**Background**

Clinics retrain walking in people with one paralysed leg, on a treadmill under a safety harness. An integrator builds the training stations, fits each one to a clinic, and needs the part that the wearer puts on: a powered knee-ankle-foot orthosis for the right leg. The station supplies power, main control and two overhead wires that carry the orthosis. Several people use it each day, indoors.

**Goals**

- Drive the knee from 0 to 110 degrees at up to 300 degrees/s, with 25 Nm continuous and 40 Nm peak, from a 200 W drive.
- Move the leg of an 80 kg wearer (shank 3.7 kg, foot 1.2 kg).
- Carry a 100 kg wearer walking: 1,200 N on the sole, 100 Nm at the ankle.
- Leave the ankle free over at least 15 degrees each way, with limits that a therapist can set, including no toe drop.
- Set the knee-to-ankle length from 360 to 420 mm, in steps of 15 mm or less.
- Report the total load on the sole, wherever it acts.
- If power or control fails, let a loaded knee sink at less than 100 degrees/s.

**Constraints**

- Mass up to 7 kg; overall width up to 320 mm, between the other leg and the side rail.
- Clear width of at least 140 mm at the knee and 90 mm at the ankle.
- The station's tether brings isolated 48 V DC, 8 A peak, and data. A 50 N tug on it must not load the covers.
- A lifting handle takes 300 N and the front wire; the rear wire hooks in behind.
- Padding comes off by hand for washing.
- The integrator must open the drive with hand tools, leaving tether and knee in place.
- 23 a year. This is a premium product: fit and safety come before cost.
- The maker is a small precision workshop with no budget for moulds or dies, and a few fitters who assemble by hand.

# The design

**What a step asks of the leg**

1. *Knee torque.* Held level, the wearer's shank and foot need 3.7 × 9.81 × 0.175 + 1.2 × 9.81 × 0.44 = 11.5 Nm. The brace's own foot, uprights and shank frame, about 3.4 kg, add some 11 Nm, and the longest shank setting about 1 Nm more. That leaves 1.5 Nm of the 25 Nm rating, on estimated masses.
2. *Knee power.* 25 Nm at 300 degrees/s (5.24 rad/s) is 131 W. At 75% efficiency the motor gives 175 W, within 200 W.

**One motor, on the outside of the knee**

3. *Side.* The drive housing is 78 mm deep. On the inner side it would strike the other leg, so it goes outside, and the inner knee is a slim undriven hinge.
4. *Motor beside the reducer.* In line, the 38 mm motor and about 20 mm for the board would stack behind the reducer's back face at x = −139. That reaches −197 before any cover, against −184 over the cover now. A 50:1 unit alone would also need 40 / (50 × 0.75) = 1.07 Nm, twice the motor's rating. A belt on 20 and 40 teeth places the motor above and forward of the axis and doubles the ratio. The servo board becomes a ring round the input shaft.
5. *Torque chain.* 0.55 Nm × 100 × 0.75 = 41 Nm, and 5,000 rpm / 100 = 300 degrees/s. The size 20 strain-wave unit takes 25 Nm rated and 56 peak; its crossed-roller bearing carries the output arm. The board trips at 7.5 A, or 52 Nm. At 82% efficiency that would be the reducer's 56, so the trip has to be set by measured torque.
6. *Ends of travel.* Lugs on the arm meet urethane buffers at a 45 mm radius. After 2 mm, or 2/45 rad = 2.5 degrees, steel post feet stop dogs on the arm. The controller slows the knee beforehand.
7. *Failure.* A brake would add mass and could lock a falling wearer's knee. Instead the board shorts the windings unless it is enabled. I estimate that a loaded knee then sinks at 75 degrees/s.

**A frame that the leg enters from behind**

8. *Two uprights.* If a single outer upright took all 1,200 N, 86.5 mm off the middle, 104 Nm would bend a 28 × 8 bar the weak way: 104,000 / 299 = 348 MPa, with much sway. Two uprights share the load. Rolled 4 mm bridges of 7075 join the sides in front of thigh and shin and leave the back open.
9. *One knee axis.* Wherever a bridge is bolted down, one dowel in a hole and another in a slot set it, so that the inner pivot lines up with the reducer without matching two hole distances.
10. *Thigh cuff.* 40 Nm at 0.191 m is 210 N on the thigh. The cuff plate is screwed to the thigh upright at its side and, through a milled saddle, to the bridge in front, so the force leaves through metal.
11. *Length.* A friction clamp depends on how hard it is tightened. Here a dog-point screw enters one of nine holes, 10 mm apart, in each upright. If one dog takes 1,200 N, it bears on 3.9 × 1.6 mm: 192 MPa, and 7075 yields at about 500. The uprights are straight where they slide and lean inward only below, since two leaning slides would jam.

**Ankle and sole**

12. *Passive ankle.* A 1 kg ankle motor 0.4 m below the knee would add 0.16 kg m² to every swing. Instead, two set screws in each ankle body bear on the stirrup's horns, 18 mm from the axis. A key reaches them through the covers. Run down, the rear ones prevent toe drop.
13. *Ankle strength.* With 50 Nm a side and no credit for the moment falling off toward the knee, the 13 × 6 mm tongue, less its 4 mm dowel hole, sees 50,000 / 164 = 305 MPa. Alone, one side sees 610. Quenched and tempered 420 stainless steel yields at about 850.
14. *Sole load.* One central cell would miss load at the toe. Four 2 kN cells between two plates are read as a sum. Disc springs preload each with 300 N, to keep it seated when the load lies elsewhere among them; a cell with the whole load over it sees 1,200 + 300 = 1,500 N.

**What touches the wearer, and what crosses the joints**

15. Foam linings lie over flush screw heads and are held by hook-and-loop dots. So are the calf and foot-strap pads, which couldn't come off for washing if they were sewn to their straps. Thread tacks each half of their dots, as glue alone holds poorly on webbing. Straps of loop-pile webbing hook back on themselves.
16. The tether socket stands on its own bracket on the drive plate, so the housing takes no pull.
17. The sole cable has a spare loop in the outer ankle cover, slides in a sleeve on the upright, and crosses the knee as a U that rolls round the reducer. It is clamped at the stirrup, arm and input housing, so no plug is pulled.

**How 23 a year are made**

- Covers, shells and foot tray: PA12 printed from powder, with no tooling. This asks for thin, even walls (mostly 2 to 3 mm) and melted-in inserts where screws come out often.
- Drive plate, output arm, inner socket, uprights and sole plates: 7075 milled from plate, mostly in two set-ups, so pockets face one way or the other.
- Bridges: 7075 cut by laser and rolled, with dowel fits milled afterwards.
- Small brackets and caps: 5052 cut by laser, flat.
- Ankle bodies, stirrups and pivot pins: 420, cut soft, hardened, then ground at the fits.
- Cuff plate: ABS formed hot over a simple form.
- Straps and foam: cut by laser and shaped warm.
- Bought: reducer, motor, belt, pulleys, bearings, bushes, load cells, encoder, socket, shackles and fasteners.

**Order of assembly**

1. Reducer, input housing and shaft on the drive plate.
2. Thigh upright, tether socket, servo board, motor and belt; tension the belt.
3. Lid, stops, output arm and knee encoder.
4. Shin frame, thigh frame and shells; close the inner hinge.
5. Cuff with its straps; its liner last, over the screw heads.
6. Sole, stirrups, ankles, uprights and foot tray as one lower leg.
7. Slide both uprights in and lock them at equal length.
8. Calf strap and leads, then the housing; calibrate knee and sole.

For service, five screws release the housing. Socket, belt and knee stay in place.

**Check against the brief**

- Knee 0 to 110 degrees, 300 degrees/s, 25 and 40 Nm: range met. The speed has no margin, and 41 Nm for 40 rests on an assumed 75% efficiency, so both, and the motor's heat in its closed housing, are to be measured; a shortfall needs another current limit or belt ratio. At 200 W, 40 Nm holds only up to 200 × 0.75 / 40 = 3.75 rad/s, or 215 degrees/s.
- 80 kg wearer's leg: holding it level takes about 23.5 Nm of 25, too close to call before the lower brace is weighed and, if need be, lightened; the swing is to be tested.
- 1,200 N on the sole: to be tested, frame and cells. A cell under the whole load sees 1,500 of its 2,000 N, but more if the load lies outside the four, to be worked out with their new places.
- 100 Nm at the ankle: to be proof-tested, also with one side bearing alone. Fatigue from repeated steps is still to be worked out.
- Ankle range: met, 20 degrees each way, adjustable.
- Length: met, 350 to 430 mm in 10 mm steps.
- Sole load anywhere: missed near the edges. Of 1,200 N at the outsole's edge under the ball, 25 mm outside the cells, the front pair takes 924 N, and its far cell loses 924 × 25 / 50 = 462 N, more than its preload: it lifts, and the sum is wrong. The cells have to sit further apart, then be tested by calibration.
- Sinking speed: to be tested; estimate 75 degrees/s.
- Mass: met by calculation, 6.2 kg of 7; the first one is to be weighed.
- Width: met, 184 + 103 = 287 mm.
- Clear widths: met, 153 mm just below the knee axis with the shank at its shortest, where a screw head on the inner upright comes up, and 102 at the ankle.
- 48 V, 8 A supply: to be tested under peak load.
- Tether tug: met; the bracket sees about 29 MPa, and 5052-H32 yields at about 190.
- Handle, 300 N: to be proof-tested with its stitching; by estimate the shackle pins see 115 MPa of A4-70's 450. The front wire hooks round the handle.
- Rear wire: met; it hooks into an eye bolted to the thigh upright.
- Washing: met. Thigh, shin and cuff linings, insole, and calf and foot-strap pads all come off by hand. Walking trials have to show that the pads don't creep on their straps.
- Drive opened with hand tools: met.
- 23 a year without moulds or dies: met. Cost: not costed.

Two more weak spots remain. The foot tray, 103 mm wide inside at the ball and 76 at the heel, takes an average man's foot, not the widest. A wider tray isn't in the model yet, and the integrator still has to say which foot widths it must take. The instep strap must be twisted forward by hand to hold the heel, so the safe fit that the brief puts first is missed here. If that is forgotten, a paralysed foot can lift in the tray in mid-step and the wearer can stumble. No leg may go out until strap and tab are riveted on at a slant that holds the heel untwisted and keeps the steel loop off the ankle bone, tried on feet of several sizes. The angle of this slant and the places of its rivets and loop are still to be worked out, and the model doesn't have them.

design.py (build123d, millimetres) builds the pieces and their assembly, and ends with product, the parts list, where each made piece names the folder of its shop programs. Its other words: bodies: what moves as one, the first standing still; joins: how the copies of a body hold; joints: a tree, each at 0 in the pose drawn; after: joints that move first; holds_by: the pair that keeps a setting, or hand, or load; lifted: off the floor for this move; stops: copies that meet at the end of a range; couples: gears, screws, belts and cables; cables: drawn only; order: each copy with the way it comes from, and how far; show: about six seconds of the product at work; stands: false if it is held, hung or bolted down; mounted: what a wall, door or bench holds; comes_out: pulls right out; carries: the load of its use; yearly: how many are made in a year; spec: the ratings, loads, sizes and flows of such a product; drives: what moves each axis; tools: tool points with their payload; unit: two parts of one bought reducer or screw. Part 1 of 5:

FILE: design.py
"""Powered knee-ankle-foot orthosis of a gait trainer, right leg. +x is the wearer's inner side, +y is behind, the toe points to -y."""
import cmath
import functools
import math

from build123d import *


# ================================================================ sizes
# ---- axes. Thigh and shank pieces are drawn about the knee axis, ankle pieces about the ankle axis, foot pieces on the floor.
KNEE_Z, ANKLE_Z = 500, 100
KNEE_RANGE, ANKLE_RANGE = 110, 20
SHORTEN, LENGTHEN, LENGTH_STEP = 50, 30, 10  # shank 350 to 430
MID_X = -6.5  # the plane half-way between the uprights
SKIN = 2.5  # wall of the printed covers
CLEAR = {2: 2.4, 3: 3.4, 4: 4.5, 5: 5.5, 6: 6.6}  # ISO 273 clearance holes
PITCH = {2: 0.4, 3: 0.5, 4: 0.7, 5: 0.8, 6: 1}
SINK = 2.24  # ISO 10642 head, in thread diameters
INSERT_D, INSERT_L, INSERT_HOLE = 4, 4, 5  # M3 heat-set insert
RIVET_D, RIVET_HOLE, RIVET_SINK, RIVET_WASHER_T = 4, 4.2, 7.2, 0.8  # the rivets' countersunk heads lie flush toward the limb
LOW_HEAD, LOW_SINK = (7.5, 2.2), 8.4  # DIN 965 M4: across and high, and its countersink
DOWEL_PRESS = {3: 2.98, 4: 3.98}  # reamed for m6 dowels in the piece that keeps them; their other holes are slip fits
DOWEL_FLOAT, DOWEL_PLAY = 0.3, 0.02  # of a bridge's two dowels, the one nearer the knee axis goes into a hole, the other into a slot that is so much longer each way, and so much wider

# ---- knee drive, along x from the leg outward
LID_X, PLATE_IN, PLATE_OUT, FLANGE_X, FLANGE_BACK = -106, -110, -118, -129, -139
OUTPUT_X = -101  # face of the reducer's output flange
REDUCER_PILOT, REDUCER_D, REDUCER_SPIGOT, REDUCER_PCD = 72, 93, 56, 82  # size 20 strain-wave unit
OUTPUT_D, OUTPUT_PCD, OUTPUT_PILOT = 54, 32, 14
REDUCER_RATIO = 50
INPUT_FLANGE, INPUT_END, BEARING_X = -144, -161, -159
BEARING_BORE, BEARING_D, BEARING_W = 10, 22, 6  # 6900-2RS
JOURNAL_D, CLIP_GROOVE = 10.005, 1.1  # k5; DIN 471 and 472
SHAFT_D, SHAFT_FLAT, COLLAR_X, SHAFT_TIP = 8, 3.5, -142, -127
KEY_W, KEY_L, KEY_FLOOR, KEYWAY_TOP = 2, 10, 2.8, 5  # DIN 6885 A, from the axis
END_PLAY, END_TAP = 0.3, 8.5  # the shaft ends short of the wave generator's face, so that its end screw clamps the hub
PULLEY_X, PULLEY_TEETH_W, PULLEY_L = -162, 10, 17.5
BELT_PITCH, BELT_W, BELT_LINE, BIG_TEETH, SMALL_TEETH = 3, 9, 0.38, 40, 20  # HTD 3M, 252 long
BELT_CENTRES, MOTOR_ANGLE = 80.4, 128
MOTOR_D, MOTOR_L, MOTOR_PCD, MOTOR_PILOT, MOTOR_X, MOTOR_PLATE_T = 60, 38, 40, 25, -158, 3
ROTOR_D, ROTOR_Z, AIR_GAP = 30, (-26, -10), 0.4  # 0.1 kg cm2
PILLARS = [(-66, 29), (-14, 76), (-40, 99)]
BOARD_X, BOARD_D, BOARD_HOLE, BOARD_PCD, BOARD_T = -152, 94, 38, 82, 1.6
PLUGS = {"tether": (39, 55), "phases": (39, 205), "motor sensors": (40, 240), "knee encoder": (40, 302), "sole": (40, 335)}  # radius and angle on the board
ENCODER_WAY, ENCODER_HOLE = (55, 165), 9  # passes the plug of the knee encoder's lead
LEAD_D, LEAD_R, LEAD_GRIP = 2.5, 52.5, 2.3  # that lead turns down at this radius, into a fork of the lid that pinches it
LEAD_CLIP_R, LEAD_CLIP_REACH = 27, 7  # its clip on the encoder's bracket
STOP_R, STOP_ANGLES, STOP_D, STOP_POST_D, STOP_H = 45, (180, 90), 20, 10, 17.5  # straight and bent; each buffer has a 5 mm wall
STOP_FOOT, STOP_SPIGOT = (16, 8.5), (12, 10)  # across and long
DOG, DOG_H = [(39, 10, 1), (49, 10, 1), (46, 19, 2), (36, 19, 2)], 6  # behind each lug of the arm, along its post's radius and off it; it meets the post's foot when the buffer has given 2
BRACKET_X, BRACKET_T, BRACKET_ANGLE, SENSOR_SCREW, SENSOR_PILOT = -90, 2, 135, 7, 8
BRACKET_FOOT, BRACKET_SCREW, BRACKET_DOWEL = (38, 50, 19), (43, 7), (46, 15)  # along the bracket and to each side
PLATE_BOSS_D, BOSS_EAR_R = 98, 8.5
LOOP_R, LOOP_ANGLE, CLIP_R, CLIP_ANGLE, CLIP_T = 52.5, 245, 42, 315, 0.6  # the sole cable's rolling loop round the reducer, and its fixed clip
PLATE_TOP = 117
PLATE = [(-28, -50, 50), (50, -50, 50), (50, 30, 60), (31, PLATE_TOP, 6), (-14, PLATE_TOP, 1), (-14, 105, 7), (-48, 105, 7), (-48, PLATE_TOP, 1), (-85, PLATE_TOP, 6), (-76.5, 12, 60), (-68, -19.5, 6), (-47, -19.5, 6.5)]
PLATE_WINDOW, BRACKET_TAP, BRACKET_REAM = ((-60, 72), 30), 9, 6.5
LID_SCREWS = [(-69, 36), (-72, 19), (20, 69)]
HOUSING_SCREWS = [(-62, 112), (-63, -13), (26, 109), (40, 52)]  # through lid and plate: the housing comes off by these and the screw in the lid's tail
TAIL_SCREW, LEDGE = (25, -76), (3, 2)  # the lid's tail is screwed down on a ledge in the housing, so wide and thick
TAIL_FLOAT = 0.7  # that screw lies in a countersunk slot, so much longer each way, as two prints differ over its distance from the others
LID_STEP, LID_STEP_ANGLE = 1.5, 42  # lid and housing are set back on the side where the arm swings
LID_NECK, LID_RIB = (6.5, 190), (215, 305, 5)  # the lid's hole is narrowed from behind by so much, toward this angle; its rib's two ends and height
HOUSING_TOP = 123
HOUSING = [  # sections (x, corners in y and z), from the lid outward
    (LID_X, [(-38, -96, 25), (25, -96, 35), (70, -15, 50), (35, HOUSING_TOP, 8), (-87, HOUSING_TOP, 5), (-91, 117, 5), (-80, -5, 150)]),
    (-114, [(-38, -96, 25), (25, -96, 35), (70, -15, 50), (35, HOUSING_TOP, 8), (-87, HOUSING_TOP, 5), (-91, 117, 5), (-80, -5, 150)]),
    (-141, [(-48, -63, 25), (34, -63, 35), (66, -15, 50), (33, HOUSING_TOP, 8), (-75, HOUSING_TOP, 7), (-85.5, 108, 9), (-81, -5, 100)]),
    (-184, [(-48, -55, 25), (32, -55, 30), (58, -15, 40), (28, 104, 14), (-41, 106, 14), (-87, 63, 16), (-72, -14, 60)]),
]
HOUSING_EDGE, HOUSING_BLENDS = 7, (4, 7)
SOCKET_AT, SOCKET_D, SOCKET_H, SOCKET_THREAD = (-147, -9), 32, 16, 22  # the tether's socket; a plug of 32 clears the cuff by 12 and the upright by 5
SOCKET_FLAT, SOCKET_BRACKET_T, SOCKET_SCREWS, SOCKET_TAP = 10.3, 3, (-52, -10), 8
SOCKET_BOSS_R, SOCKET_BOSS_LOW = 20.5, 106  # on the housing's sloping top
KNEE_COVER_R, KNEE_COVER_CROWN, KNEE_COVER_FACE, KNEE_COVER_BACK, COVER_GAP = 58, -80, -85, -105.5, 1.5
KNEE_COVER_SCREWS = [(-22, -17), (22, -17)]
KNEE_COVER_NOTCH, KNEE_COVER_LIP_R = -85.5, 54.5  # the lip over the arm ends where it is still 1 thick
FRAME_COVER = [(LID_X, [(-57, 30, 5), (22, 48, 6), (-17, 110, 8), (-57, 110, 5)]), (-88, [(-54, 34, 5), (-2, 46, 6), (-20, 107, 8), (-54, 107, 5)])]
FRAME_COVER_SCREW = (-35, 99)

# ---- thigh frame
THIGH_BAR_Y, THIGH_BAR_W, THIGH_BAR_T, THIGH_BAR_Z = 7.5, 25, 8, (54, 310)
THIGH_BAR_SCREWS = [62, 77, 92, 107]
BRIDGE_T = 4
THIGH_PATH = [(-96, -10), (-96, -76, 36), (-36, -86.5, 250), (30, -86.5, 200), (94.5, -75, 52), (94.5, 35)]  # middle of the bridge, from above
THIGH_SHELL = [(46, 56, 8), (76, 55, 8), (86, 82, 16), (199, 83, 70), (247, 34, 150), (289, -23, 22), (328, -23, 20), (328, 21, 45), (269, 69, 150), (214, 112, 30), (216, 160, 200), (224, 215, 120), (221, 254, 17),
               (94, 254, 17), (91, 215, 120), (99, 160, 200), (101, 118, 30), (72, 80, 20), (46, 76, 8)]  # along the path, and up
THIGH_SHELL_T, SHELL_EDGE, SHELL_TURN = (-2.3, 8.5), 6, 30
THIGH_BRIDGE = [(7, 60, 4), (72, 60, 6), (80, 87, 20), (201, 88, 74), (251, 37, 150), (295, -13, 12), (321, -13, 12), (321, 17, 30), (265, 64, 150), (200, 112, 20), (176, 134, 30), (174, 244, 8),
                (129, 244, 8), (127, 138, 30), (104, 120, 20), (70, 92, 30), (7, 92, 4)]
THIGH_SHELL_SCREWS = [(152, 190), (118, 101), (186, 101), (284, 24)]
THIGH_LINING = [(108, 90, 8), (200, 90, 8), (200, 118, 8), (108, 118, 8)]
BRIDGE_SCREWS, BRIDGE_DOWELS = [(y, z) for y in (-24, -38) for z in (68, 84)], [(-31, 65), (-31, 87)]
BLOCK = [(-45, 61, 4), (-17, 61, 4), (-17, 90, 10), (-26, 104, 4), (-45, 104, 4)]
HIP_BAND_PATH, HIP_BAND_T = [(-116.5, -5), (-116.5, 84, 42), (-88, 102)], 3  # the band curls behind the thigh, outside the cuff's liner
HIP_BAND = [(1, 270, 3), (26, 270, 8), (36, 290, 12), (112, 292, 2), (82, 310, 50), (1, 310, 3)]
HIP_BAND_SCREWS = [280, 300]
EYE_T, EYE_SCREWS, EYE_AT = 3, [206, 226], (36, 216)  # rear wire eye
YOKE_PATH, YOKE_T = [(-76, -65), (-48, -65, 4.5), (-16, -83, 4.5), (16, -83, 4.5), (48, -65, 4.5), (76, -65)], 3
YOKE_Z, YOKE_SCREWS, YOKE_LOOP, LOOP_ANGLES = (220, 244), [226, 238], (68, 254), (72, 0)
WEB_W, WEB_T, LOOP_WIRE, LOOP_GAP = 20, 1.5, 2.5, 11
SHACKLE_INSIDE, SHACKLE_EYE, SHACKLE_EYE_D, SHACKLE_REACH = 21, 4, 9.5, 12
SHACKLE_BOW, SHACKLE_PIN = 4, 5  # the handle's 300 N pull 240 N on a pin, 115 MPa at its middle
FOLD, SEAM = 2.25, 0.4  # radius of a strap's middle round a loop; between two layers that are sewn or hooked together
HANDLE_ARCH = [(-61, 299, 12), (24, 318, 42), (53, 290, 90)]
GRIP_W, GRIP_T, GRIP_ENDS, GRIP_FINGERS = 24, 9, (22, 22), 5
GRIP_SLIT, TAILS_MEET = 8, 45  # the strap's two tails meet so far along the handle's top

# ---- thigh cuff, in its own frame that leans back
CUFF_AT, CUFF_LEAN, CUFF_SLOPE = (0, 10, 191), 9, 0.13  # the cuff is cut higher on the outer side
CUFF = [(-116.5, -32, 30), (-48, -74, 50), (36, -74, 24), (84, -12, 30), (68, 58, 50), (-20, 82, 70), (-116.5, 60, 34)]
CUFF_H, CUFF_PLATE_T, CUFF_T, LINER_T = 108, 3, 3, 4
CUFF_SCREWS = [164, 188, 244]
SADDLE_W, SADDLE_PADS, SADDLE_SPINE, SADDLE_TAP = 24, [(-52, -36), (-1, 14)], 5, 9  # between the thigh bridge and the cuff's front; its pads' heights on the cuff
SADDLE_SCREWS, SADDLE_SCREW_X = [159, 209], 7.5
DOT_D, DOT_T = 16, 1  # hook-and-loop dots
STRAP_Z, STUD_S, STUD_PITCH = (38, -43), 11, 14
TAB_LEAF, TAB_SLIT = 1.5, 0.5  # a tab's two leaves and the slit between them
ANCHOR_Y, ANCHOR_END = 27, 18  # a thigh strap's rivet and end, behind the upright

# ---- shank
ARM_FACE, ARM_FLANGE, ARM_HUB_R, ARM_LOBE_TOP, ARM_BACK, ARM_END = -93, 4, 28, -36, 17.5, -103
CLAMP_T, CLAMP_SCREWS, CLAMP_NOSE_SCREW = 4.2, [(-41, -82), (-35, -97)], (-20, -40)  # the sole cable's clamp behind the arm
CLAMP = [(-40, -102, 4), (-3, -102, 3), (11, -70, 15), (11, -49, 8), (-1, -38, 4), (-26.5, -34, 4), (-21, -58, 2), (-46, -76, 5), (-46, -88, 6)]
CLAMP_WAY = [(-11, -112), (-11, -98, 20), (9, -54.5, 10), (-28, -45)]
BAR_T, OUTER_BAR_W, INNER_BAR_W, BAR_PLAY = 8, 28, 16, 0.1
BAR_X = 86.5  # each upright's middle from MID_X, where it slides
MOUTH_Z, CAP_H, CAP_T, CAP_FLANGE = -150, 36, 3, 7.5
BAR_TOP, BAR_KNEE, BAR_LEAN = -76, -202, 4.8  # upright and socket are straight where they slide, so that both can move together
OUTER_BAR_END, INNER_BAR_END = -330, -316
LOCK_Z, LOCK_PIN, LOCK_DEPTH, LOCK_LEAD = -124, 4, 3, 0.7  # hole and dog are both chamfered, and meet from 1.4 off
TICK_W, TICK_L, TICK_DEPTH = 1, 4, 0.3  # the length scale, read at the socket's mouth
CAP_SCREW_Z = (MOUTH_Z + 6, MOUTH_Z + CAP_H - 6)
INNER_LEAF, INNER_BOSS, INNER_FACE = (84, 89), (78, 91.5), 92
INNER_STEPS = [(90.5, -61, -34), (INNER_LEAF[1], -34, 0), (88, MOUTH_Z + CAP_H, -83)]
GREASE_PLUGS = [(0, -41.5), (0, -52.5)]  # set screws that close the inner slideway's grease holes
SHIN_PATH = [(-91, -8), (-91, -58, 34), (-30, -68, 200), (26, -68, 180), (82, -58, 40), (82, 35)]
SHIN_SHELL = [(53, -33, 7), (55, -48, 14), (103, -109, 24), (189, -109, 28), (236, -33, 12), (280, -33, 7), (280, 18, 12), (245, 18, 12), (180, -50, 40), (82, -50, 12), (74, -33, 7)]
SHIN_SHELL_T, SHIN_PAD_T = (-BRIDGE_T / 2, 9.5), 8  # the rim is flush with the bridge, and the lining lies on both
SHIN_BRIDGE = [(10, -78, 4), (56, -78, 10), (72, -64, 10), (106, -103, 18), (186, -103, 22), (233, -28, 10), (249.5, -28, 3), (249.5, 6, 3), (241, 6, 6), (182, -56, 44), (76, -56, 10), (66, -42, 8), (10, -42, 4)]
SHIN_OUTER_SCREWS, SHIN_INNER_SCREWS = [(-24.5, -53), (-24.5, -67)], [(-19, -20), (-19, -4)]
SHIN_OUTER_DOWELS, SHIN_INNER_DOWELS = [(-24.5, -45.5), (-24.5, -74.5)], [(-17, 2.5), (-19, -12)]
SHIN_SHELL_SCREWS = [(100, -72), (146, -88), (186, -74), (218, -35)]
SHIN_LINING = [(48, -34, 6), (48, -56, 10), (103, -109, 24), (189, -109, 28), (217, -64, 10), (206, -36, 8), (180, -48, 30), (84, -48, 16), (66, -34, 10)]
PIN_D, PIN_L, PIN_HEAD, PIN_HEAD_H = 8, 12.1, 11, 2.5
PIN_THREAD, PIN_THREAD_L, PIN_RELIEF, KNEE_PILOT, ANKLE_PILOT = 5, 7.5, (3.8, 1.3), 6, 2  # the journal ends in a pilot bore, so that the thread takes no shear
BUSH_D, BUSH_L, BUSH_FLANGE, WASHER_D, WASHER_T = 10, 5.5, 15, 18, 1
KEEPER_Z = (-150, -115)
CALF_BACK = [(-56, 68, 44), (48, 68, 40)]
CALF_LAP, KEEPER_LAP = 45, 18  # so far along the back the strap hooks back on itself, and is sewn to the outer keeper
CALF_PAD_PATH = [(-82, 32), (-54, 68 - 1.5 * WEB_T, 40), (46, 68 - 1.5 * WEB_T, 36), (67, 38)]  # between the foam and its backing
CALF_PAD = [(9, -181, 16), (162, -181, 16), (169, -86, 14), (1, -86, 14)]
BINDING_W = 6
BUCKLE_AT, BUCKLE_GAP = (94, 25), 11
SLEEVE_Z = (-288, -236)

# ---- ankles. w runs from the outer face of an ankle body toward the leg.
BODY_X, BODY_T, CHEEK_T, SLOT_W = 78, 16, 6, 6.2  # outer face from MID_X
BODY_HALF, BODY_TOP, SLOT_TOP, BODY_LOW, BODY_BOSS = 23, 28, 15, -11, 4
BODY_NOTCH = (12.5, 17)  # between the stop channels: half its width, and its floor
TONGUE_W, TONGUE_TOP, TONGUE_SCREW, TONGUE_DOWELS, TONGUE_HOLE = 13, 123, 104, (91, 117), 74
TONGUE_REAM = 4.03  # in the uprights: both dowels carry the ankle's moment, so both holes are round, with room for their distance
ANKLE_COVER_SCREWS = [42, 58]
STOP_Y, HORN_R, STOP_SCREW_L, KEY_HOLE = 18, 8, 25, 4.5
STIRRUP_T, STIRRUP_W, STIRRUP_BEND = 4, 7.1, 6
STIRRUP_Y, STIRRUP_TOE, STIRRUP_SCREW_X, STIRRUP_SCREWS = (-58, 18), 37, 44, [-48, -20, 8]
OUTER_EGG = [(-41, -41, 41), (41, -41, 41), (41, 38, 100), (21, 84, 22), (-21, 84, 22), (-41, 38, 100)]
OUTER_EGG_X, OUTER_EGG_SEAM, OUTER_EGG_FACE, OUTER_EGG_LEAN = -102, -63, -55, 10.5
OUTER_EGG_SCREWS = [(-29, 32), (29, 32)]
DISC_R, DISC_CROWN, DISC_FACE, DISC_SCREWS = 39, -52, -55, [(-11.5, -3), (11.5, -3)]
DISC_SHOULDER = (-59, 17)  # x and z of the shoulders that meet the tall cover
INNER_EGG = [(-33, -33, 33), (33, -33, 33), (33, 30, 90), (20, 71, 17), (-20, 71, 17), (-33, 30, 90)]
INNER_EGG_X, INNER_HUB_R, INNER_BACK_LOW = (50, 63, 80), 30, 9
HUB_OPENING = 82  # half the angle that the hub's rim leaves free: the ankle body's 55, its range, and 7 to spare
SKIRT_STEP = (53.5, -87, 37)  # the step in the inner cover's front edge, round the foot tray
SKIRT_FOOT, SKIRT_LIP = 21, 1.2  # the inner cover's point ends in an upright lip
SKIRT_DROP = 1.5  # its hollow lies so much lower, which keeps the wall full under the flat slope
INNER_SKIRT = [(SKIRT_FOOT + SKIRT_LIP, -104, -124, 27, 69), (30, -96, -95, 28, 69), (43, -84, -66, 28, 68.5), (62, -48, -51, 27, 68.5), (78, -36, -43, 27, 68.5), (96, -29, -33, 27, 67)]  # z, front on the leg side, front outside, back, outer x
OUTER_SKIRT = [(SKIRT_FOOT, -92, -104, 30, -92), (32, -84, -84, 33, -93), (46, -70, -64, 36, -95), (62, -54, -52, 38, -97), (74, -46, -46, 39, -98), (84, -41, -40, 39, -98)]
OUTER_SKIRT_IN = -59
SKIRT_SCREWS = [(8, 46), (-42, 36.5)]

# ---- foot
OUTSOLE_T, LOWER_T, SOLE_GAP, UPPER_T, RIM_R = 3, 6, 2, 10, 3
SOLE = [(-45, -238, 42), (56, -236, 52), (58, -145, 300), (56, -70, 300), (56, 76, 46), (-56, 76, 46), (-56, -70, 300), (-59, -156, 120)]
TREAD = [(-39, -221, 36), (44, -219, 46), (52, -145, 200), (49, -70, 300), (55, 62, 38), (-55, 62, 38), (-49, -70, 300), (-54, -154, 110)]
CELLS, CELL_D, CELL_H = [(-25, -202), (25, -202), (-32, 46), (32, 46)], 16, 5  # in the tread's corners
GUIDES, GUIDE_D, GUIDE_HEAD, GUIDE_L = [(-8.5, -202), (8.5, -202), (-14, 46), (14, 46)], 5, 9, 6  # one beside each cell
GUIDE_PLAY = 0.2
SPRING_D, SPRING_L = 10, 1.75  # three disc springs under each head, 2.25 free: 300 N on each cell, so that none lifts off and their sum is the load wherever it acts
UPPER_POCKETS = [[(6, -189, 6), (44, -189, 6), (49, -150, 20), (47, -120, 20), (31, -64, 6), (6, -64, 6)], [(7, 56, 5), (42, 56, 5), (27, 71, 8), (7, 71, 5)]]
TOE_POCKET = [(-20, -227, 12), (22, -226, 12), (37, -212, 4.5), (-35, -212, 4.5)]
LOWER_POCKET = [(5, -187, 6), (40, -187, 6), (46, -145, 30), (43, -70, 30), (47, 31, 6), (5, 31, 6)]
UPPER_FLOOR, LOWER_FLOOR = 2, 2
AMP_Y, AMP_SIZE, AMP_Z, AMP_SCREWS = -20, (44, 56), 14.5, [(0, -23), (0, 23)]
SOLE_CABLE_D, CABLE_GRIP = 3, 2.6  # the groove is shallower than the cable, which the stirrup's foot clamps
SOLE_CABLE_Y, WIRE_WINDOW_Y, CELL_PLUGS = -34, 15, (-8.5, 8.5, -17, 17)
BALL_X, HEEL_X = 54.5, 41  # half the tray's width
TRAY = [(-38, -231, 34), (49, -229, 38), (BALL_X, -188, 60), (BALL_X, -120, 100), (HEEL_X, -40, 120), (HEEL_X, 72, 17), (-HEEL_X, 72, 17), (-HEEL_X, -35, 120), (-BALL_X, -90, 80), (-BALL_X, -160, 50)]
TRAY_SIDE = [(-240, 31), (-202, 31, 40), (-152, 59, 80), (-60, 66, 200), (46, 67, 6), (44, 102, 8), (80, 104)]
TRAY_WALL, TRAY_FLOOR, INSOLE_T, TRAY_SCREWS = 3, 7, 2, [-186, -140, 30, 58]
FOREFOOT_AT, FOREFOOT_LEAN, FOREFOOT_W, FOREFOOT_SKEW, FOREFOOT_LOOP = -141, 5, 72, 0.25, (28, 45)
FOREFOOT_ARCH = [(-BALL_X - WEB_T / 2, 55, 20), (-10, 69, 60), (BALL_X + WEB_T / 2, 54, 10)]
FOREFOOT_RIVET_SPOTS, INSTEP_RIVET_SPOTS = ([(16.5, -28), (16.5, -4)], [(11.5, -10), (13.5, 12), (15.5, 34)]), [(2, 9), (11, 3)]  # on strap and tab: up the webbing and across it
INSTEP_AT, INSTEP_LEAN, INSTEP_W, INSTEP_LOOP = (60, 80), 35, 36, (44, 58)
INSTEP_ARCH = [(-HEEL_X - WEB_T / 2, 74, 26), (0, 92, 40), (HEEL_X + WEB_T / 2, 76, 18)]
PAD_T, WIDE_WIRE = 5, 3

# ---- sizes that follow
MOTOR_AT = (BELT_CENTRES * math.cos(math.radians(MOTOR_ANGLE)), BELT_CENTRES * math.sin(math.radians(MOTOR_ANGLE)))
LOWER_TOP = OUTSOLE_T + LOWER_T
UPPER_Z = LOWER_TOP + SOLE_GAP
UPPER_TOP = UPPER_Z + UPPER_T
TRAY_TOP = UPPER_TOP + TRAY_FLOOR
SHANK = KNEE_Z - ANKLE_Z
SOCKET_Z = PLATE_TOP + SOCKET_BRACKET_T
TRAVEL_SCREW_Z = MOUTH_Z + CAP_H + 5.5 / 2 + LENGTHEN  # its head meets the cap at full length
LOCK_HOLES = list(range(LOCK_Z - SHORTEN, LOCK_Z + LENGTHEN + 1, LENGTH_STEP))
TICKS = [z - LOCK_Z + MOUTH_Z for z in LOCK_HOLES]
SPACER_L = (SHACKLE_INSIDE - YOKE_T) / 2
SHACKLE_FOLD = (SHACKLE_BOW + WEB_T) / 2
DOUBLED = 2 * WEB_T + SEAM
TAB_T = 2 * TAB_LEAF + TAB_SLIT
EYE_REACH = LOOP_GAP + FOLD - (WEB_T + LOOP_WIRE) / 2  # a taut strap's eye lies against the bar
STOP_TIP = HORN_R + STOP_Y * math.sin(math.radians(ANKLE_RANGE))  # a stop screw's tip above the axis, at the full range
REAR_STOP_TIP = HORN_R  # run down to the stirrup: the toe can't drop
INNER, OUTER = 1, -1


# ================================================================ sketch and feature helpers
def trace(corners, closed):
    """Lines and arcs through corners (u, v) or (u, v, radius): a list of (start, heading, length, turn in radians)."""
    spots, count, bends = [complex(*c[:2]) for c in corners], len(corners), []
    for k, corner in enumerate(corners):
        before, after = spots[k] - spots[k - 1], spots[(k + 1) % count] - spots[k]
        end = not closed and k in (0, count - 1)
        turn = 0 if end else math.atan2((after / before).imag, (after / before).real)
        radius = corner[2] if len(corner) > 2 and abs(turn) > 0.002 else 0
        bends.append((radius, turn, radius * abs(math.tan(turn / 2))))
    steps = []
    for k in range(count if closed else count - 1):
        way = spots[(k + 1) % count] - spots[k]
        radius, turn, cut = bends[(k + 1) % count]
        straight, way = abs(way) - bends[k][2] - cut, way / abs(way)
        assert straight > -1e-6, f"the radii at {corners[k]} and the next corner overlap by {-straight:.2f}"
        if straight > 1e-6:
            steps.append((spots[k] + way * bends[k][2], way, straight, 0))
        if cut > 1e-9:
            steps.append((spots[(k + 1) % count] - way * cut, way, radius * abs(turn), turn))
    return steps


def on_step(step, s, right=0):
    """The point s along one step of a trace, and so far to its right."""
    start, way, length, turn = step
    swing = complex(math.cos(turn * s / length), math.sin(turn * s / length))
    spot = start + (way * (swing - 1) / 1j * length / turn if turn else way * s) - 1j * way * swing * right
    return spot.real, spot.imag


def on_trace(steps, s, right=0):
    for step in steps[:-1]:
        if s <= step[2]:
            return on_step(step, s, right)
        s -= step[2]
    return on_step(steps[-1], s, right)


def trace_edges(steps, right=0):
    spots = [[on_step(step, step[2] * f, right) for f in (0, 0.5, 1)] for step in steps]
    return [Edge.make_three_point_arc(a, m, b) if step[3] else Edge.make_line(a, b) for step, (a, m, b) in zip(steps, spots)]


def rounded(corners):
    """The face within corners (u, v, radius)."""
    return Face(Wire(trace_edges(trace(corners, True))))


def oblong(u0, u1, v0, v1, radius=0):
    return rounded([(u, v, radius) for u, v in ((min(u0, u1), min(v0, v1)), (max(u0, u1), min(v0, v1)), (max(u0, u1), max(v0, v1)), (min(u0, u1), max(v0, v1)))])


def disc(d, at=(0, 0)):
    return Pos(*at) * Face(Wire.make_circle(d / 2))


def slot(d, at, aim, more):
    """A disc that is drawn out so far each way, along the line to another point."""
    return Pos(*at) * Rot(0, 0, math.degrees(cmath.phase(complex(*aim) - complex(*at)))) * oblong(-d / 2 - more, d / 2 + more, -d / 2, d / 2, d / 2)


def inset(corners, by):
    """The corners of the outline that lies so far to the left: inside, if they run counter-clockwise."""
    spots, out = [complex(*c[:2]) for c in corners], []
    for k, corner in enumerate(corners):
        a, b = spots[k] - spots[k - 1], spots[(k + 1) % len(spots)] - spots[k]
        a, b = a / abs(a), b / abs(b)
        spot = spots[k] + 1j * (a + b) * by / (1 + (b / a).real)
        out.append((spot.real, spot.imag, max(corner[2] - math.copysign(1, (b / a).imag) * by, 0.5) if len(corner) > 2 else 0))
    return out


def beside(path, right):
    """The open path that runs so far to the right of another."""
    steps = trace(path, False)
    return [on_trace(steps, 0, right), *inset(path, -right)[1:-1], on_trace(steps, length_of(path), right)]


def toward(a, b, distance):
    way = complex(b[0] - a[0], b[1] - a[1])
    spot = complex(*a[:2]) + way / abs(way) * distance
    return spot.real, spot.imag


def round_bar(start, bar, end, radius, turn):
    """The two corners that take a strap from start round a loop's bar, to the left (1) or right (-1), and on to end."""
    bar, ways = complex(*bar), []
    for reach, side in ((bar - complex(*start[:2]), -turn), (complex(*end[:2]) - bar, turn)):
        ways.append(reach / abs(reach) * cmath.exp(1j * side * math.asin(radius / abs(reach))))
    quarter = (turn * cmath.phase(ways[1] / ways[0])) % math.tau / 4
    corners = [bar - 1j * turn * ways[0] * cmath.exp(1j * turn * quarter * k) * radius / math.cos(quarter) for k in (1, 3)]
    return [(corner.real, corner.imag, radius) for corner in corners]


def eye(start, bar, radius, turn, thickness, length, tail):
    """The corners of a strap's end that goes round a loop's bar, closes on itself so far from it, and is sewn down over its tail."""
    reach = complex(*bar) - complex(*start[:2])
    way = reach / abs(reach) * cmath.exp(-1j * turn * math.asin(radius / abs(reach)))
    neck, end = (complex(*bar) + way * complex(-back, turn * (thickness + SEAM - radius)) for back in (length, length + tail))
    return [*round_bar(start, bar, (neck.real, neck.imag), radius, turn), (neck.real, neck.imag, 8), (end.real, end.imag)]


def length_of(path):
    return sum(step[2] for step in trace(path, False))


def polar(radius, angle):
    return radius * math.cos(math.radians(angle)), radius * math.sin(math.radians(angle))


def turned(spot, angle):
    spot = complex(*spot) * complex(*polar(1, angle))
    return spot.real, spot.imag


def mirrored(corners):
    return [(-u, v, radius) for u, v, radius in corners[::-1]]


def circle_of(pcd, count, first=0):
    return [polar(pcd / 2, first + 360 * k / count) for k in range(count)]


def band(path, inner, outer, smooth=False):
    """The face between two lines beside a path; outer lies to its right."""
    steps, total = trace(path, False), length_of(path)
    if smooth:
        sides = [Edge.make_spline([on_trace(steps, total * k / 40, t) for k in range(41)]) for t in (inner, outer)]
    else:
        sides = trace_edges(steps, inner) + trace_edges(steps, outer)
    return Face(Wire(sides + [Edge.make_line(on_trace(steps, s, inner), on_trace(steps, s, outer)) for s in (0, total)]))


def wrapped(path, inner, outer, outline):
    """A wall that stands along a path, cut square to its faces to an outline of corners (s along the path, z, radius)."""
    steps, rings = trace(path, False), []
    for t in (inner - 1, outer + 1):
        flats = [[on_step(step, step[2] * k / count) for k in range(count + 1)] for step in trace(outline, True) for count in [3 + round(step[2] / 3)]]
        rings.append(Wire([Edge.make_spline([(*on_trace(steps, s, t), z) for s, z in flat], parameters=list(range(len(flat)))) for flat in flats]))
    return cut_out(band(path, inner, outer), outline, Shell.make_loft(rings, ruled=True))


def moulded(path, inner, outer, outline, wall=0):
    """The same with its outer edge rolled; wall gives the room that a skin of that thickness leaves inside it."""
    steps, rim, edge = trace(path, False), trace(outline, True), SHELL_EDGE
    total, radius = sum(step[2] for step in rim), edge - wall
    count, lift, turns = 12 * round(total / 48), radius * (1 - math.cos(math.radians(14))), [math.radians(a) for a in (0, 18, 36, 54, 72)]
    levels = [(wall, inner - 1 + (outer - edge - inner + 1) * k / 4) for k in range(4)]
    levels += [(edge - radius * math.cos(a), outer - edge + lift + radius * math.sin(a)) for a in turns] + [(edge + 0.3, outer - wall + 1.8 * lift)]

    def ring(within, t):
        spots = [Vector(*on_trace(steps, s, t), z) for k in range(count) for s, z in [on_trace(rim, total * (k + 0.5) / count, -within)]] * 2
        ends = [(k, k + count // 12) for k in range(0, count, count // 12)]
        return Wire([Edge.make_spline(spots[a:b + 1], tangents=[(spots[k + 1] - spots[k - 1]) / 2 for k in (a, b)], parameters=list(range(a, b + 1)), scale=False) for a, b in ends])

    return cut_out(band(path, inner, outer - wall, True), outline, Shell.make_loft([ring(*level) for level in levels]))


def cut_out(plan, outline, knife):
    low, high = min(c[1] for c in outline) - 5, max(c[1] for c in outline) + 5
    return min(Solid.extrude(Pos(0, 0, low) * plan, (0, 0, high - low)).split(knife, Keep.ALL), key=lambda part: part.bounding_box(optimal=False).size.Z)


def seat(at, way):
    """A place whose z points along way: where a screw's head bears, and the side that the head is on."""
    return Plane(origin=at, z_dir=way).location


def on_x(x, spots, way):
    return [seat((x, *spot), (way, 0, 0)) for spot in spots]


def on_z(z, spots, way=1):
    return [seat((*spot, z), (0, 0, way)) for spot in spots]


def on_wall(path, spots, right, way):
    """Seats at spots (s, z) on a wall along a path; way 1 looks to the path's right."""
    steps = trace(path, False)
    return [seat((*on_trace(steps, s, right), z), (Vector(on_trace(steps, s, right + way)) - Vector(on_trace(steps, s, right)))) for s, z in spots]


def slab(x0, x1, face, mode=Mode.ADD):
    """Extrudes a face drawn in y and z from x0 to x1."""
    extrude(Plane.YZ.offset(x0) * face, amount=x1 - x0, dir=(1, 0, 0), mode=mode)


def layer(z0, z1, face, mode=Mode.ADD):
    """Extrudes a face drawn in x and y from z0 to z1."""
    extrude(Pos(0, 0, z0) * face, amount=z1 - z0, dir=(0, 0, 1), mode=mode)


def across(y0, y1, face, mode=Mode.ADD):
    """Extrudes a face drawn in x and z from y0 to y1."""
    extrude(Plane.XZ.offset(-y0) * face, amount=y1 - y0, dir=(0, 1, 0), mode=mode)


def lathe(profile, mode=Mode.ADD, at=Location()):
    """Revolves corners (r, z) about the z axis of a place."""
    revolve(at * (Plane.XZ * rounded(profile)), Axis.Z.located(at), mode=mode)


def posts(seats, d, depth, mode=Mode.ADD, above=0):
    """A cylinder under each seat."""
    add([place * Solid.make_cylinder(d / 2, depth + above, Plane.XY.offset(-depth)) for place in seats], mode=mode)


def holes(seats, d, depth, above=0):
    posts(seats, d, depth, Mode.SUBTRACT, above)


def led_in(seats, d, depth, lead):
    """Flat-bottomed holes with a chamfered mouth."""
    tool = Solid.revolve(Plane.XZ * rounded([(0, 0), (0, -depth), (d / 2, -depth), (d / 2, -lead), (d / 2 + lead, 0)]), 360, Axis.Z)
    add([place * tool for place in seats], mode=Mode.SUBTRACT)


def sunk_holes(seats, bore, head, depth, above=1):
    """Holes with a 90 degree countersink that is so far across at each seat."""
    tool = Solid.revolve(Plane.XZ * rounded([(0, above), (0, -depth), (bore / 2, -depth), (bore / 2, (bore - head) / 2), (head / 2, 0), (head / 2, above)]), 360, Axis.Z)
    add([place * tool for place in seats], mode=Mode.SUBTRACT)


def countersinks(seats, d, depth, above=1):
    """Clearance holes for countersunk screws of thread d, flush with each seat."""
    sunk_holes(seats, CLEAR[d], SINK * d, depth, above)


def slot_ends(dowels):
    """The centres of the two ends of the second dowel's slot, which points at the first."""
    return [toward(dowels[1], dowels[0], way * DOWEL_FLOAT) for way in (-1, 1)]


def hole_and_slot(x0, x1, dowels, d):
    """For two dowels along x: the hole sets the place, and the slot only the angle."""
    slab(x0, x1, disc(d, dowels[0]), Mode.SUBTRACT)
    slab(x0, x1, slot(d + DOWEL_PLAY, dowels[1], dowels[0], DOWEL_FLOAT), Mode.SUBTRACT)


def behind(seats, thickness):
    """The seats on the other face of what is so thick."""
    return [place * Pos(0, 0, -thickness) * Rot(180, 0, 0) for place in seats]


def strip(path, thickness, z0, z1):
    """A strap or sheet of one width, bent along a path."""
    layer(z0, z1, band(path, -thickness / 2, thickness / 2))


def side_x(side, distance):
    """x of what lies so far from the middle plane on the INNER or OUTER side."""
    return MID_X + side * distance


OUTWARD = Plane(origin=(0, 0, 0), x_dir=(0, -1, 0), z_dir=(-1, 0, 0)).location  # its z points away from the leg, on the drive's side
UPRIGHT = Plane.XZ.location  # its x, y lie along the product's x, z


# ================================================================ standard parts
CAP_HEADS = {2: (3.8, 1.5), 3: (5.5, 2.5), 4: (7, 3), 5: (8.5, 4), 6: (10, 5)}  # head, key
BUTTON_HEADS = {3: (5.7, 1.65, 2), 4: (7.6, 2.2, 2.5), 5: (9.5, 2.75, 3)}  # head, height, key
SUNK_KEYS = {3: 2, 4: 2.5, 5: 3, 6: 4}
SET_KEYS = {3: 1.5, 6: 3}
WASHERS = {"ISO7089 M3": (3.2, 7, 0.5), "ISO7089 M4": (4.3, 9, 0.8), "ISO7089 M5": (5.3, 10, 1), "wide washer 3.2 x 12 x 1": (3.2, 12, 1)}


def hexagon(flats):
    return rounded(circle_of(flats / math.cos(math.pi / 6), 6))


@functools.cache
def make_screw(name):
    """A socket screw by its standard's name; it bears on z = 0 and points to -z."""
    kind, size = name.split()[:2]
    d, length = (int(n) for n in size[1:].split("x"))
    r, tip = d / 2, d / 10
    shank = [(0, -length), (r - tip, -length), (r, tip - length)]
    if kind == "ISO4762":
        (head, key), top = CAP_HEADS[d], d
        outline = shank + [(r, 0), (head / 2, 0), (head / 2, 0.9 * d), (0.45 * head, d)]
    elif kind == "ISO7380":
        head, top, key = BUTTON_HEADS[d]
        outline = shank + [(r, 0), (head / 2, 0), (head / 2, 0.15 * top), (0.45 * head, 0.4 * top), (0.31 * head, top)]
    elif kind == "ISO10642":
        key, top = SUNK_KEYS[d], 0
        outline = shank + [(r, r - SINK * r), (SINK * r, 0)]
    elif kind == "DIN965":
        (head, high), key, top = LOW_HEAD, SUNK_KEYS[d], 0
        outline = shank + [(r, -high), (head / 2, head / 2 - r - high), (head / 2, 0)]
    else:
        key, top = SET_KEYS[d], 0
        dog = [(0, -length), (LOCK_PIN / 2 - LOCK_LEAD, -length), (LOCK_PIN / 2 - 0.05, LOCK_LEAD - length), (LOCK_PIN / 2 - 0.05, LOCK_DEPTH - length), (r, LOCK_DEPTH - length)]
        outline = (dog if kind == "ISO4028" else shank) + [(r, 0)]
    with BuildPart() as screw:
        lathe(outline + [(0, top)])
        layer(top - 0.45 * d, top, hexagon(key), Mode.SUBTRACT)
    return screw.part


@functools.cache
def make_ring(bore, outside, height, low=0):
    """A washer, spacer, bearing ring, circlip, insert or tube."""
    with BuildPart() as ring:
        lathe([(bore / 2, low), (outside / 2, low), (outside / 2, low + height), (bore / 2, low + height)])
    return ring.part


@functools.cache
def make_pin(d, length):
    """A dowel, a disc magnet or a dot."""
    with BuildPart() as pin:
        lathe([(0, 0), (d / 2 - 0.3, 0), (d / 2, 0.3), (d / 2, length - 0.3), (d / 2 - 0.3, length), (0, length)])
    return pin.part


@functools.cache
def make_rivet(grip):
    """Its countersunk head is flush with z = 0; its other end is set on a washer."""
    with BuildPart() as rivet:
        lathe([(0, -grip - 2.4), (3.5, -grip - 2.4, 2.3), (3.5, -grip), (RIVET_D / 2, -grip), (RIVET_D / 2, (RIVET_D - RIVET_SINK) / 2), (RIVET_SINK / 2, 0), (0, 0)])
    return rivet.part


@functools.cache
def make_standoff(d, flats, length, stud):
    """A hexagon spacer on z = 0: a threaded stud below, a tapped hole above."""
    with BuildPart() as standoff:
        layer(0, length, hexagon(flats))
        layer(-stud, 0, disc(d))
        holes(on_z(length, [(0, 0)]), d, min(length - 1.5, 10))
    return standoff.part


@functools.cache
def make_loop(width, gap, wire):
    """A rectangular wire loop for a strap; its bars lie along z, at x = 0 and x = gap."""
    half = (width + wire) / 2 + wire / 3
    with BuildPart() as loop:
        rail = Plane.XZ * Wire(trace_edges(trace([(0, -half, wire + 0.5), (gap, -half, wire + 0.5), (gap, half, wire + 0.5), (0, half, wire + 0.5)], True)))
        sweep(Plane(origin=rail @ 0, z_dir=rail % 0) * disc(wire), rail)
    return loop.part


def make_circlip(bore, outside, gap):
    with BuildPart() as clip:
        add(make_ring(bore, outside, 1))
        layer(0, 1, oblong(0, outside, -gap / 2, gap / 2), Mode.SUBTRACT)
    return clip.part


def key_outline(middle):
    """A parallel key seen from its top, in y and z."""
    return oblong(-KEY_W / 2, KEY_W / 2, middle - KEY_L / 2, middle + KEY_L / 2, KEY_W / 2)


def make_key():
    with BuildPart() as key:
        slab(KEY_FLOOR, KEY_FLOOR + KEY_W, key_outline(0))
    return key.part


def make_sleeve_nut():
    """Button-head sleeve nut M5; its head bears on z = 0."""
    with BuildPart() as nut:
        lathe([(2.5, -5.5), (3.25, -5.5), (3.25, 0), (5, 0), (5, 0.6), (4.5, 1.6), (3, 3), (0, 3), (0, 0.8), (2.5, 0.8)])
        layer(1.6, 3, hexagon(3), Mode.SUBTRACT)
    return nut.part


def make_cable_clip(cable, reach):
    """P-clip on z = 0 with its screw on the axis; the cable runs along y."""
    eye_at = (reach, cable / 2 + CLIP_T)
    with BuildPart() as clip:
        layer(0, 2 * CLIP_T, rounded([(-3.5, -3.5, 3.5), (reach - 0.5, -3.5), (reach - 0.5, 3.5), (-3.5, 3.5, 3.5)]))
        across(-3.5, 3.5, disc(cable + 2 * CLIP_T, eye_at))
        across(-3.5, 3.5, disc(cable, eye_at), Mode.SUBTRACT)
        holes(on_z(2 * CLIP_T, [(0, 0)]), CLEAR[3], 2 * CLIP_T)
    return clip.part


def make_o_ring():
    with BuildPart() as ring:
        Torus(REDUCER_SPIGOT / 2 + 0.75, 0.75)
    return ring.part


def make_bush():
    """Flanged bush 8 x 10 x 5.5; the flange lies on z = 0, and the far end centres the thrust washer."""
    with BuildPart() as bush:
        lathe([(PIN_D / 2 + 0.02, WASHER_T - BUSH_L), (BUSH_D / 2, WASHER_T - BUSH_L), (BUSH_D / 2, 0), (BUSH_FLANGE / 2, 0), (BUSH_FLANGE / 2, WASHER_T), (PIN_D / 2 + 0.02, WASHER_T)])
    return bush.part


def make_shackle():
    """The bow of a webbing shackle: its pin lies along z, its bar at x = SHACKLE_REACH."""
    inside, half, bend = SHACKLE_INSIDE / 2, SHACKLE_INSIDE / 2 + SHACKLE_EYE / 2, 2.5
    with BuildPart() as bow:
        rail = Plane.XZ * Wire(trace_edges(trace([(0, -half), (SHACKLE_REACH, -half, bend), (SHACKLE_REACH, half, bend), (0, half)], False)))
        sweep(Plane(origin=rail @ 0, z_dir=rail % 0) * disc(SHACKLE_BOW - 0.02), rail)
        for way, hole in ((1, SHACKLE_PIN + 0.1), (-1, SHACKLE_PIN)):
            posts(on_z(way * (inside + SHACKLE_EYE), [(0, 0)], way), SHACKLE_EYE_D, SHACKLE_EYE)
            holes(on_z(way * (inside + SHACKLE_EYE), [(0, 0)], way), hole, SHACKLE_EYE)
    return bow.part


def make_shackle_pin():
    r, end = SHACKLE_PIN / 2, SHACKLE_INSIDE / 2 + SHACKLE_EYE
    with BuildPart() as pin:
        lathe([(0, -end), (r, -end), (r, end), (r + 1.5, end), (r + 1.5, end + 1.5, 0.6), (0, end + 1.5)])
        layer(end - 1, end + 1.5, hexagon(3), Mode.SUBTRACT)
    return pin.part


# ================================================================ knee drive. Round pieces have z = -x.
REDUCER_BOLTS = circle_of(REDUCER_PCD, 8, 22.5)
OUTPUT_BOLTS = circle_of(OUTPUT_PCD, 8, 22.5)
BOARD_POSTS = circle_of(BOARD_PCD, 4)
MOTOR_BOLTS = circle_of(MOTOR_PCD, 4, 45)
BRACKET_POSTS, BRACKET_DOWELS = ([turned((u, way * v), BRACKET_ANGLE) for way in (-1, 1)] for u, v in (BRACKET_SCREW, BRACKET_DOWEL))
KNEE_STOPS = [polar(STOP_R, angle) for angle in STOP_ANGLES]
CLIP_SPOT = polar(CLIP_R, 180 - CLIP_ANGLE)
SENSOR_SCREWS = circle_of(2 * SENSOR_SCREW, 2, 45)
PULLEY_SCREW_Z, KEY_Z = PULLEY_L - 2.75, [2.5 + KEY_L / 2 - SHAFT_TIP, PULLEY_L - PULLEY_X - 1.5 - KEY_L / 2]
SOCKET_SEATS = on_z(SOCKET_Z, [((PLATE_IN + PLATE_OUT) / 2, y) for y in SOCKET_SCREWS])
LEAD_CLIP_SCREW, LEAD_CLIP_X = turned((LEAD_CLIP_R, -LEAD_CLIP_REACH), ENCODER_WAY[1]), BRACKET_X + BRACKET_T + 2 * CLIP_T
LEAD_CLIP_PLACE = Plane(origin=(LEAD_CLIP_X, *LEAD_CLIP_SCREW), x_dir=(0, *polar(1, ENCODER_WAY[1] + 90)), z_dir=(-1, 0, 0)).location  # its eye hangs beside the bracket


def make_reducer_case():
    """Circular spline, the crossed-roller bearing's outer ring and its lip seal."""
    with BuildPart() as case:
        lathe([(OUTPUT_D / 2 + 0.1, 1 - OUTPUT_X), (REDUCER_PILOT / 2 - 0.5, 1 - OUTPUT_X), (REDUCER_PILOT / 2 - 0.01, 1.5 - OUTPUT_X), (REDUCER_PILOT / 2 - 0.01, -FLANGE_X), (REDUCER_D / 2, -FLANGE_X),
               (REDUCER_D / 2, -FLANGE_BACK), (REDUCER_SPIGOT / 2 - 0.01, -FLANGE_BACK), (REDUCER_SPIGOT / 2 - 0.01, 3 - FLANGE_BACK), (25.6, 3 - FLANGE_BACK), (25.6, -FLANGE_X), (OUTPUT_D / 2 + 0.1, -FLANGE_X)])
        holes(on_z(-FLANGE_BACK, REDUCER_BOLTS), CLEAR[5], FLANGE_X - FLANGE_BACK)
    return case.part

def make_reducer_output():
    """Output flange with the bearing's inner ring and the flexspline cup."""
    face = -OUTPUT_X
    with BuildPart() as output:
        lathe([(OUTPUT_PILOT / 2, face), (OUTPUT_D / 2, face), (OUTPUT_D / 2, face + 15), (25.5, face + 15), (25.5, face + 37), (24.7, face + 37), (24.7, face + 16), (0, face + 16), (0, face + 4), (OUTPUT_PILOT / 2, face + 4)])
        holes(on_z(face, OUTPUT_BOLTS, -1), 6, 10)
    return output.part


def make_wave_generator():
    with BuildPart() as wave:
        lathe([(SHAFT_D / 2, -SHAFT_TIP), (24.6, -SHAFT_TIP), (24.6, 9 - SHAFT_TIP), (10.5, 9 - SHAFT_TIP), (10.5, -COLLAR_X), (SHAFT_D / 2, -COLLAR_X)])
        layer(-SHAFT_TIP, -COLLAR_X, oblong(0, KEYWAY_TOP, -KEY_W / 2, KEY_W / 2), Mode.SUBTRACT)
    return wave.part


def make_input_housing():
    face, back, clip = -FLANGE_BACK, -INPUT_FLANGE, -BEARING_X - 2 * BEARING_W
    with BuildPart() as housing:
        lathe([(REDUCER_SPIGOT / 2 + 2.1, face), (REDUCER_D / 2, face), (REDUCER_D / 2, back), (31, back), (31, back + 2), (17, back + 2), (17, -INPUT_END - 1), (16, -INPUT_END), (9.5, -INPUT_END), (9.5, -BEARING_X),
               (BEARING_D / 2, -BEARING_X), (BEARING_D / 2, clip), (11.5, clip), (11.5, clip - CLIP_GROOVE), (BEARING_D / 2, clip - CLIP_GROOVE), (BEARING_D / 2, face + 4), (BEARING_D / 2 + 0.5, face + 3.5),
               (REDUCER_SPIGOT / 2, face + 3.5), (REDUCER_SPIGOT / 2, face + 1.2), (REDUCER_SPIGOT / 2 + 2.1, face + 1.2)])
        holes(on_z(back, REDUCER_BOLTS), CLEAR[5], back - face)
        holes(on_z(back, [*BOARD_POSTS, CLIP_SPOT]), 3, back - face)
    return housing.part


def make_input_shaft():
    r, tip, collar, end = SHAFT_D / 2 - 0.005, END_PLAY - SHAFT_TIP, -COLLAR_X, PULLEY_L - PULLEY_X
    journal, clip = -BEARING_X - 2 * BEARING_W, -BEARING_X
    with BuildPart() as shaft:
        lathe([(0, tip), (r - 0.5, tip), (r, tip + 0.5), (r, collar), (6.5, collar), (6.5, journal), (JOURNAL_D / 2, journal), (JOURNAL_D / 2, clip), (4.8, clip), (4.8, clip + CLIP_GROOVE), (JOURNAL_D / 2, clip + CLIP_GROOVE),
               (JOURNAL_D / 2, -PULLEY_X - 0.4), (JOURNAL_D / 2 - 0.4, -PULLEY_X), (r, -PULLEY_X), (r, end - 0.5), (r - 0.5, end), (0, end)])
        for z in KEY_Z:
            slab(KEY_FLOOR, SHAFT_D / 2, key_outline(z), Mode.SUBTRACT)
        holes(on_z(tip, [(0, 0)], -1), 3, END_TAP)
    return shaft.part


def pitch_radius(teeth):
    return teeth * BELT_PITCH / (2 * math.pi)


def set_screw_seats(radius, angles):
    return [Rot(0, 0, angle) * seat((radius, 0, PULLEY_SCREW_Z), (1, 0, 0)) for angle in angles]


def make_pulley(teeth, hub):
    """The small one has the flanges and two set screws; the big one is keyed and has no flanges, so that the belt slides on from the side."""
    tips, big = pitch_radius(teeth) - BELT_LINE, teeth == BIG_TEETH
    with BuildPart() as pulley:
        layer(0, 2 + PULLEY_TEETH_W, disc(2 * tips))
        holes(on_z(2 + PULLEY_TEETH_W, circle_of(2 * tips - 0.6, teeth)), 1.9, 2 + PULLEY_TEETH_W)
        for z in () if big else (0, 1 + PULLEY_TEETH_W):
            layer(z, z + 1, disc(2 * tips + 4.5))
        layer(2 + PULLEY_TEETH_W, PULLEY_L, disc(hub))
        holes(on_z(PULLEY_L, [(0, 0)]), SHAFT_D, PULLEY_L)
        holes(set_screw_seats(hub / 2, [0] if big else [0, 90]), 3, hub / 2 - 2)
        if big:
            layer(0, PULLEY_L, oblong(0, KEYWAY_TOP, -KEY_W / 2, KEY_W / 2), Mode.SUBTRACT)
    return pulley.part


def make_belt():
    """The belt round the big pulley at the origin and the small one along x; its teeth are drawn on the free spans."""
    big, small = (pitch_radius(teeth) - BELT_LINE for teeth in (BIG_TEETH, SMALL_TEETH))
    lean = math.degrees(math.acos((big - small) / BELT_CENTRES))

    def run(extra):
        ends = [Vector(x + polar(r + extra, a)[0], polar(r + extra, a)[1]) for x, r, a in ((0, big, lean), (0, big, 180), (0, big, -lean), (BELT_CENTRES, small, -lean), (BELT_CENTRES, small, 0), (BELT_CENTRES, small, lean))]
        return ends, Face(Wire([Edge.make_three_point_arc(*ends[:3]), Edge.make_line(ends[2], ends[3]), Edge.make_three_point_arc(*ends[3:]), Edge.make_line(ends[5], ends[0])]))

    ends, inside = run(0)
    with BuildPart() as belt:
        layer(0, BELT_W, run(1.2)[1])
        layer(0, BELT_W, inside, Mode.SUBTRACT)
        posts(on_z(BELT_W, [tuple(a + (b - a).normalized() * BELT_PITCH * k)[:2] for a, b in ((ends[0], ends[5]), (ends[2], ends[3])) for k in range(3, 25)]), 1.8, BELT_W)
    return belt.part


def make_motor_stator():
    """Closed case with its bearings, windings, Hall sensors and encoder; the flange's face is z = 0."""
    (low, high), bore, seat_r = ROTOR_Z, ROTOR_D / 2 + AIR_GAP, SHAFT_D / 2 + 0.05
    with BuildPart() as stator:
        lathe([(seat_r, 2), (MOTOR_PILOT / 2 - 0.02, 2), (MOTOR_PILOT / 2 - 0.02, 0), (MOTOR_D / 2, 0), (MOTOR_D / 2, 1 - MOTOR_L), (MOTOR_D / 2 - 1, -MOTOR_L), (0, -MOTOR_L), (0, 4 - MOTOR_L),
               (seat_r, 4 - MOTOR_L), (seat_r, low - 1), (bore, low - 1), (bore, high + 1), (seat_r, high + 1)])
        holes(on_z(0, MOTOR_BOLTS), 4, 7)
    return stator.part


def make_motor_rotor():
    """Shaft with the magnets on it."""
    (low, high), r, end = ROTOR_Z, SHAFT_D / 2 - 0.005, MOTOR_X - PULLEY_X + PULLEY_L
    with BuildPart() as rotor:
        lathe([(0, end), (0, 5 - MOTOR_L), (r, 5 - MOTOR_L), (r, low), (ROTOR_D / 2, low), (ROTOR_D / 2, high), (r, high), (r, end)])
        layer(end - 8, end, oblong(SHAFT_FLAT, SHAFT_D, -SHAFT_D, SHAFT_D), Mode.SUBTRACT)
    return rotor.part


def make_motor_plate():
    """Its slots run toward the knee axis and tension the belt."""
    with BuildPart() as plate:
        slab(MOTOR_X - MOTOR_PLATE_T, MOTOR_X, rounded([(-73, 17, 7), (-27, 41, 20), (-4, 77, 7), (-39, 109, 7), (-75, 81, 20)]))
        holes(on_x(MOTOR_X, [MOTOR_AT], 1), MOTOR_PILOT + 0.1, MOTOR_PLATE_T)
        countersinks(MOTOR_SEATS, 4, MOTOR_PLATE_T)
        for pillar in PILLARS:
            slab(MOTOR_X - MOTOR_PLATE_T, MOTOR_X, Pos(*pillar) * Rot(0, 0, MOTOR_ANGLE) * oblong(-3.75, 3.75, -CLEAR[4] / 2, CLEAR[4] / 2, CLEAR[4] / 2), Mode.SUBTRACT)
    return plate.part


MOTOR_SEATS = on_x(MOTOR_X - MOTOR_PLATE_T, [(MOTOR_AT[0] + y, MOTOR_AT[1] + z) for y, z in MOTOR_BOLTS], -1)
PLATE_HOLES = [((30, 76), 12), (polar(*ENCODER_WAY), ENCODER_HOLE)]
THIGH_BAR_SPOTS = [(THIGH_BAR_Y, z) for z in THIGH_BAR_SCREWS]


def boss_outline():
    """The reducer's seat with an ear behind each knee stop, cut back to the reducer's flange beside the motor, which clears it by 3.9, and by 2.4 with the belt slack."""
    r = PLATE_BOSS_D / 2
    ear = math.degrees(math.acos((r - BOSS_EAR_R) / STOP_R))
    touches = [0, *(angle + way * ear for angle in sorted(STOP_ANGLES) for way in (-1, 1)), 270, 360]
    corners = [(*polar(r / math.cos(math.radians(b - a) / 2), (a + b) / 2), BOSS_EAR_R if round((a + b) / 2) in STOP_ANGLES else r) for a, b in zip(touches, touches[1:])]
    return rounded(corners) - disc(2 * BELT_CENTRES - REDUCER_D, MOTOR_AT)


def make_drive_plate():
    thickness = PLATE_IN - PLATE_OUT
    with BuildPart() as plate:
        slab(PLATE_OUT, PLATE_IN, rounded(PLATE))
        slab(FLANGE_X, PLATE_OUT, boss_outline())
        holes(on_x(PLATE_IN, [(0, 0)], 1), REDUCER_PILOT, PLATE_IN - FLANGE_X)  # H7 for the reducer's pilot
        for at, d in [PLATE_WINDOW, *PLATE_HOLES]:
            holes(on_x(PLATE_IN, [at], 1), d, thickness)
        holes(on_x(PLATE_IN, REDUCER_BOLTS + KNEE_STOPS, 1), 5, PLATE_IN - FLANGE_X)
        holes(on_x(PLATE_IN, THIGH_BAR_SPOTS + BRIDGE_SCREWS, 1), 5, thickness)
        holes(on_x(PLATE_IN, KNEE_STOPS, 1), STOP_SPIGOT[0], STOP_SPIGOT[1] + 0.5)  # H7 for the posts' spigots
        holes(on_x(PLATE_IN, PILLARS, 1), 4, thickness)
        hole_and_slot(PLATE_OUT, PLATE_IN, BRIDGE_DOWELS, 4)
        holes(on_x(PLATE_IN, BRACKET_DOWELS, 1), 3, BRACKET_REAM)
        holes(SOCKET_SEATS, 3, SOCKET_BRACKET_T + SOCKET_TAP)
        holes(on_x(PLATE_IN, LID_SCREWS, 1), 3, thickness)
        holes(on_x(PLATE_IN, BRACKET_POSTS, 1), 3, BRACKET_TAP)
        holes(on_x(PLATE_IN, HOUSING_SCREWS, 1), CLEAR[3], thickness)
    return plate.part


def make_servo_board():
    with BuildPart() as board:
        layer(0, BOARD_T, disc(BOARD_D))
        holes(on_z(BOARD_T, [(0, 0)]), BOARD_HOLE, BOARD_T)
        holes(on_z(BOARD_T, BOARD_POSTS), 3.2, BOARD_T)
    return board.part


def make_stop_post():
    """Its foot is the knee's last stop, behind the buffer. Spigot and foot take the blow; the screw only draws it down."""
    spigot, low, foot, high = STOP_SPIGOT[0] / 2 - 0.015, STOP_SPIGOT[1], STOP_FOOT[0] / 2, STOP_FOOT[1]
    with BuildPart() as post:
        lathe([(2.6, -low), (spigot - 0.5, -low), (spigot, 0.5 - low), (spigot, 0), (foot, 0), (foot, high), (STOP_POST_D / 2, high), (STOP_POST_D / 2, STOP_H - 0.5), (STOP_POST_D / 2 - 0.5, STOP_H), (2.6, STOP_H)])
    return post.part
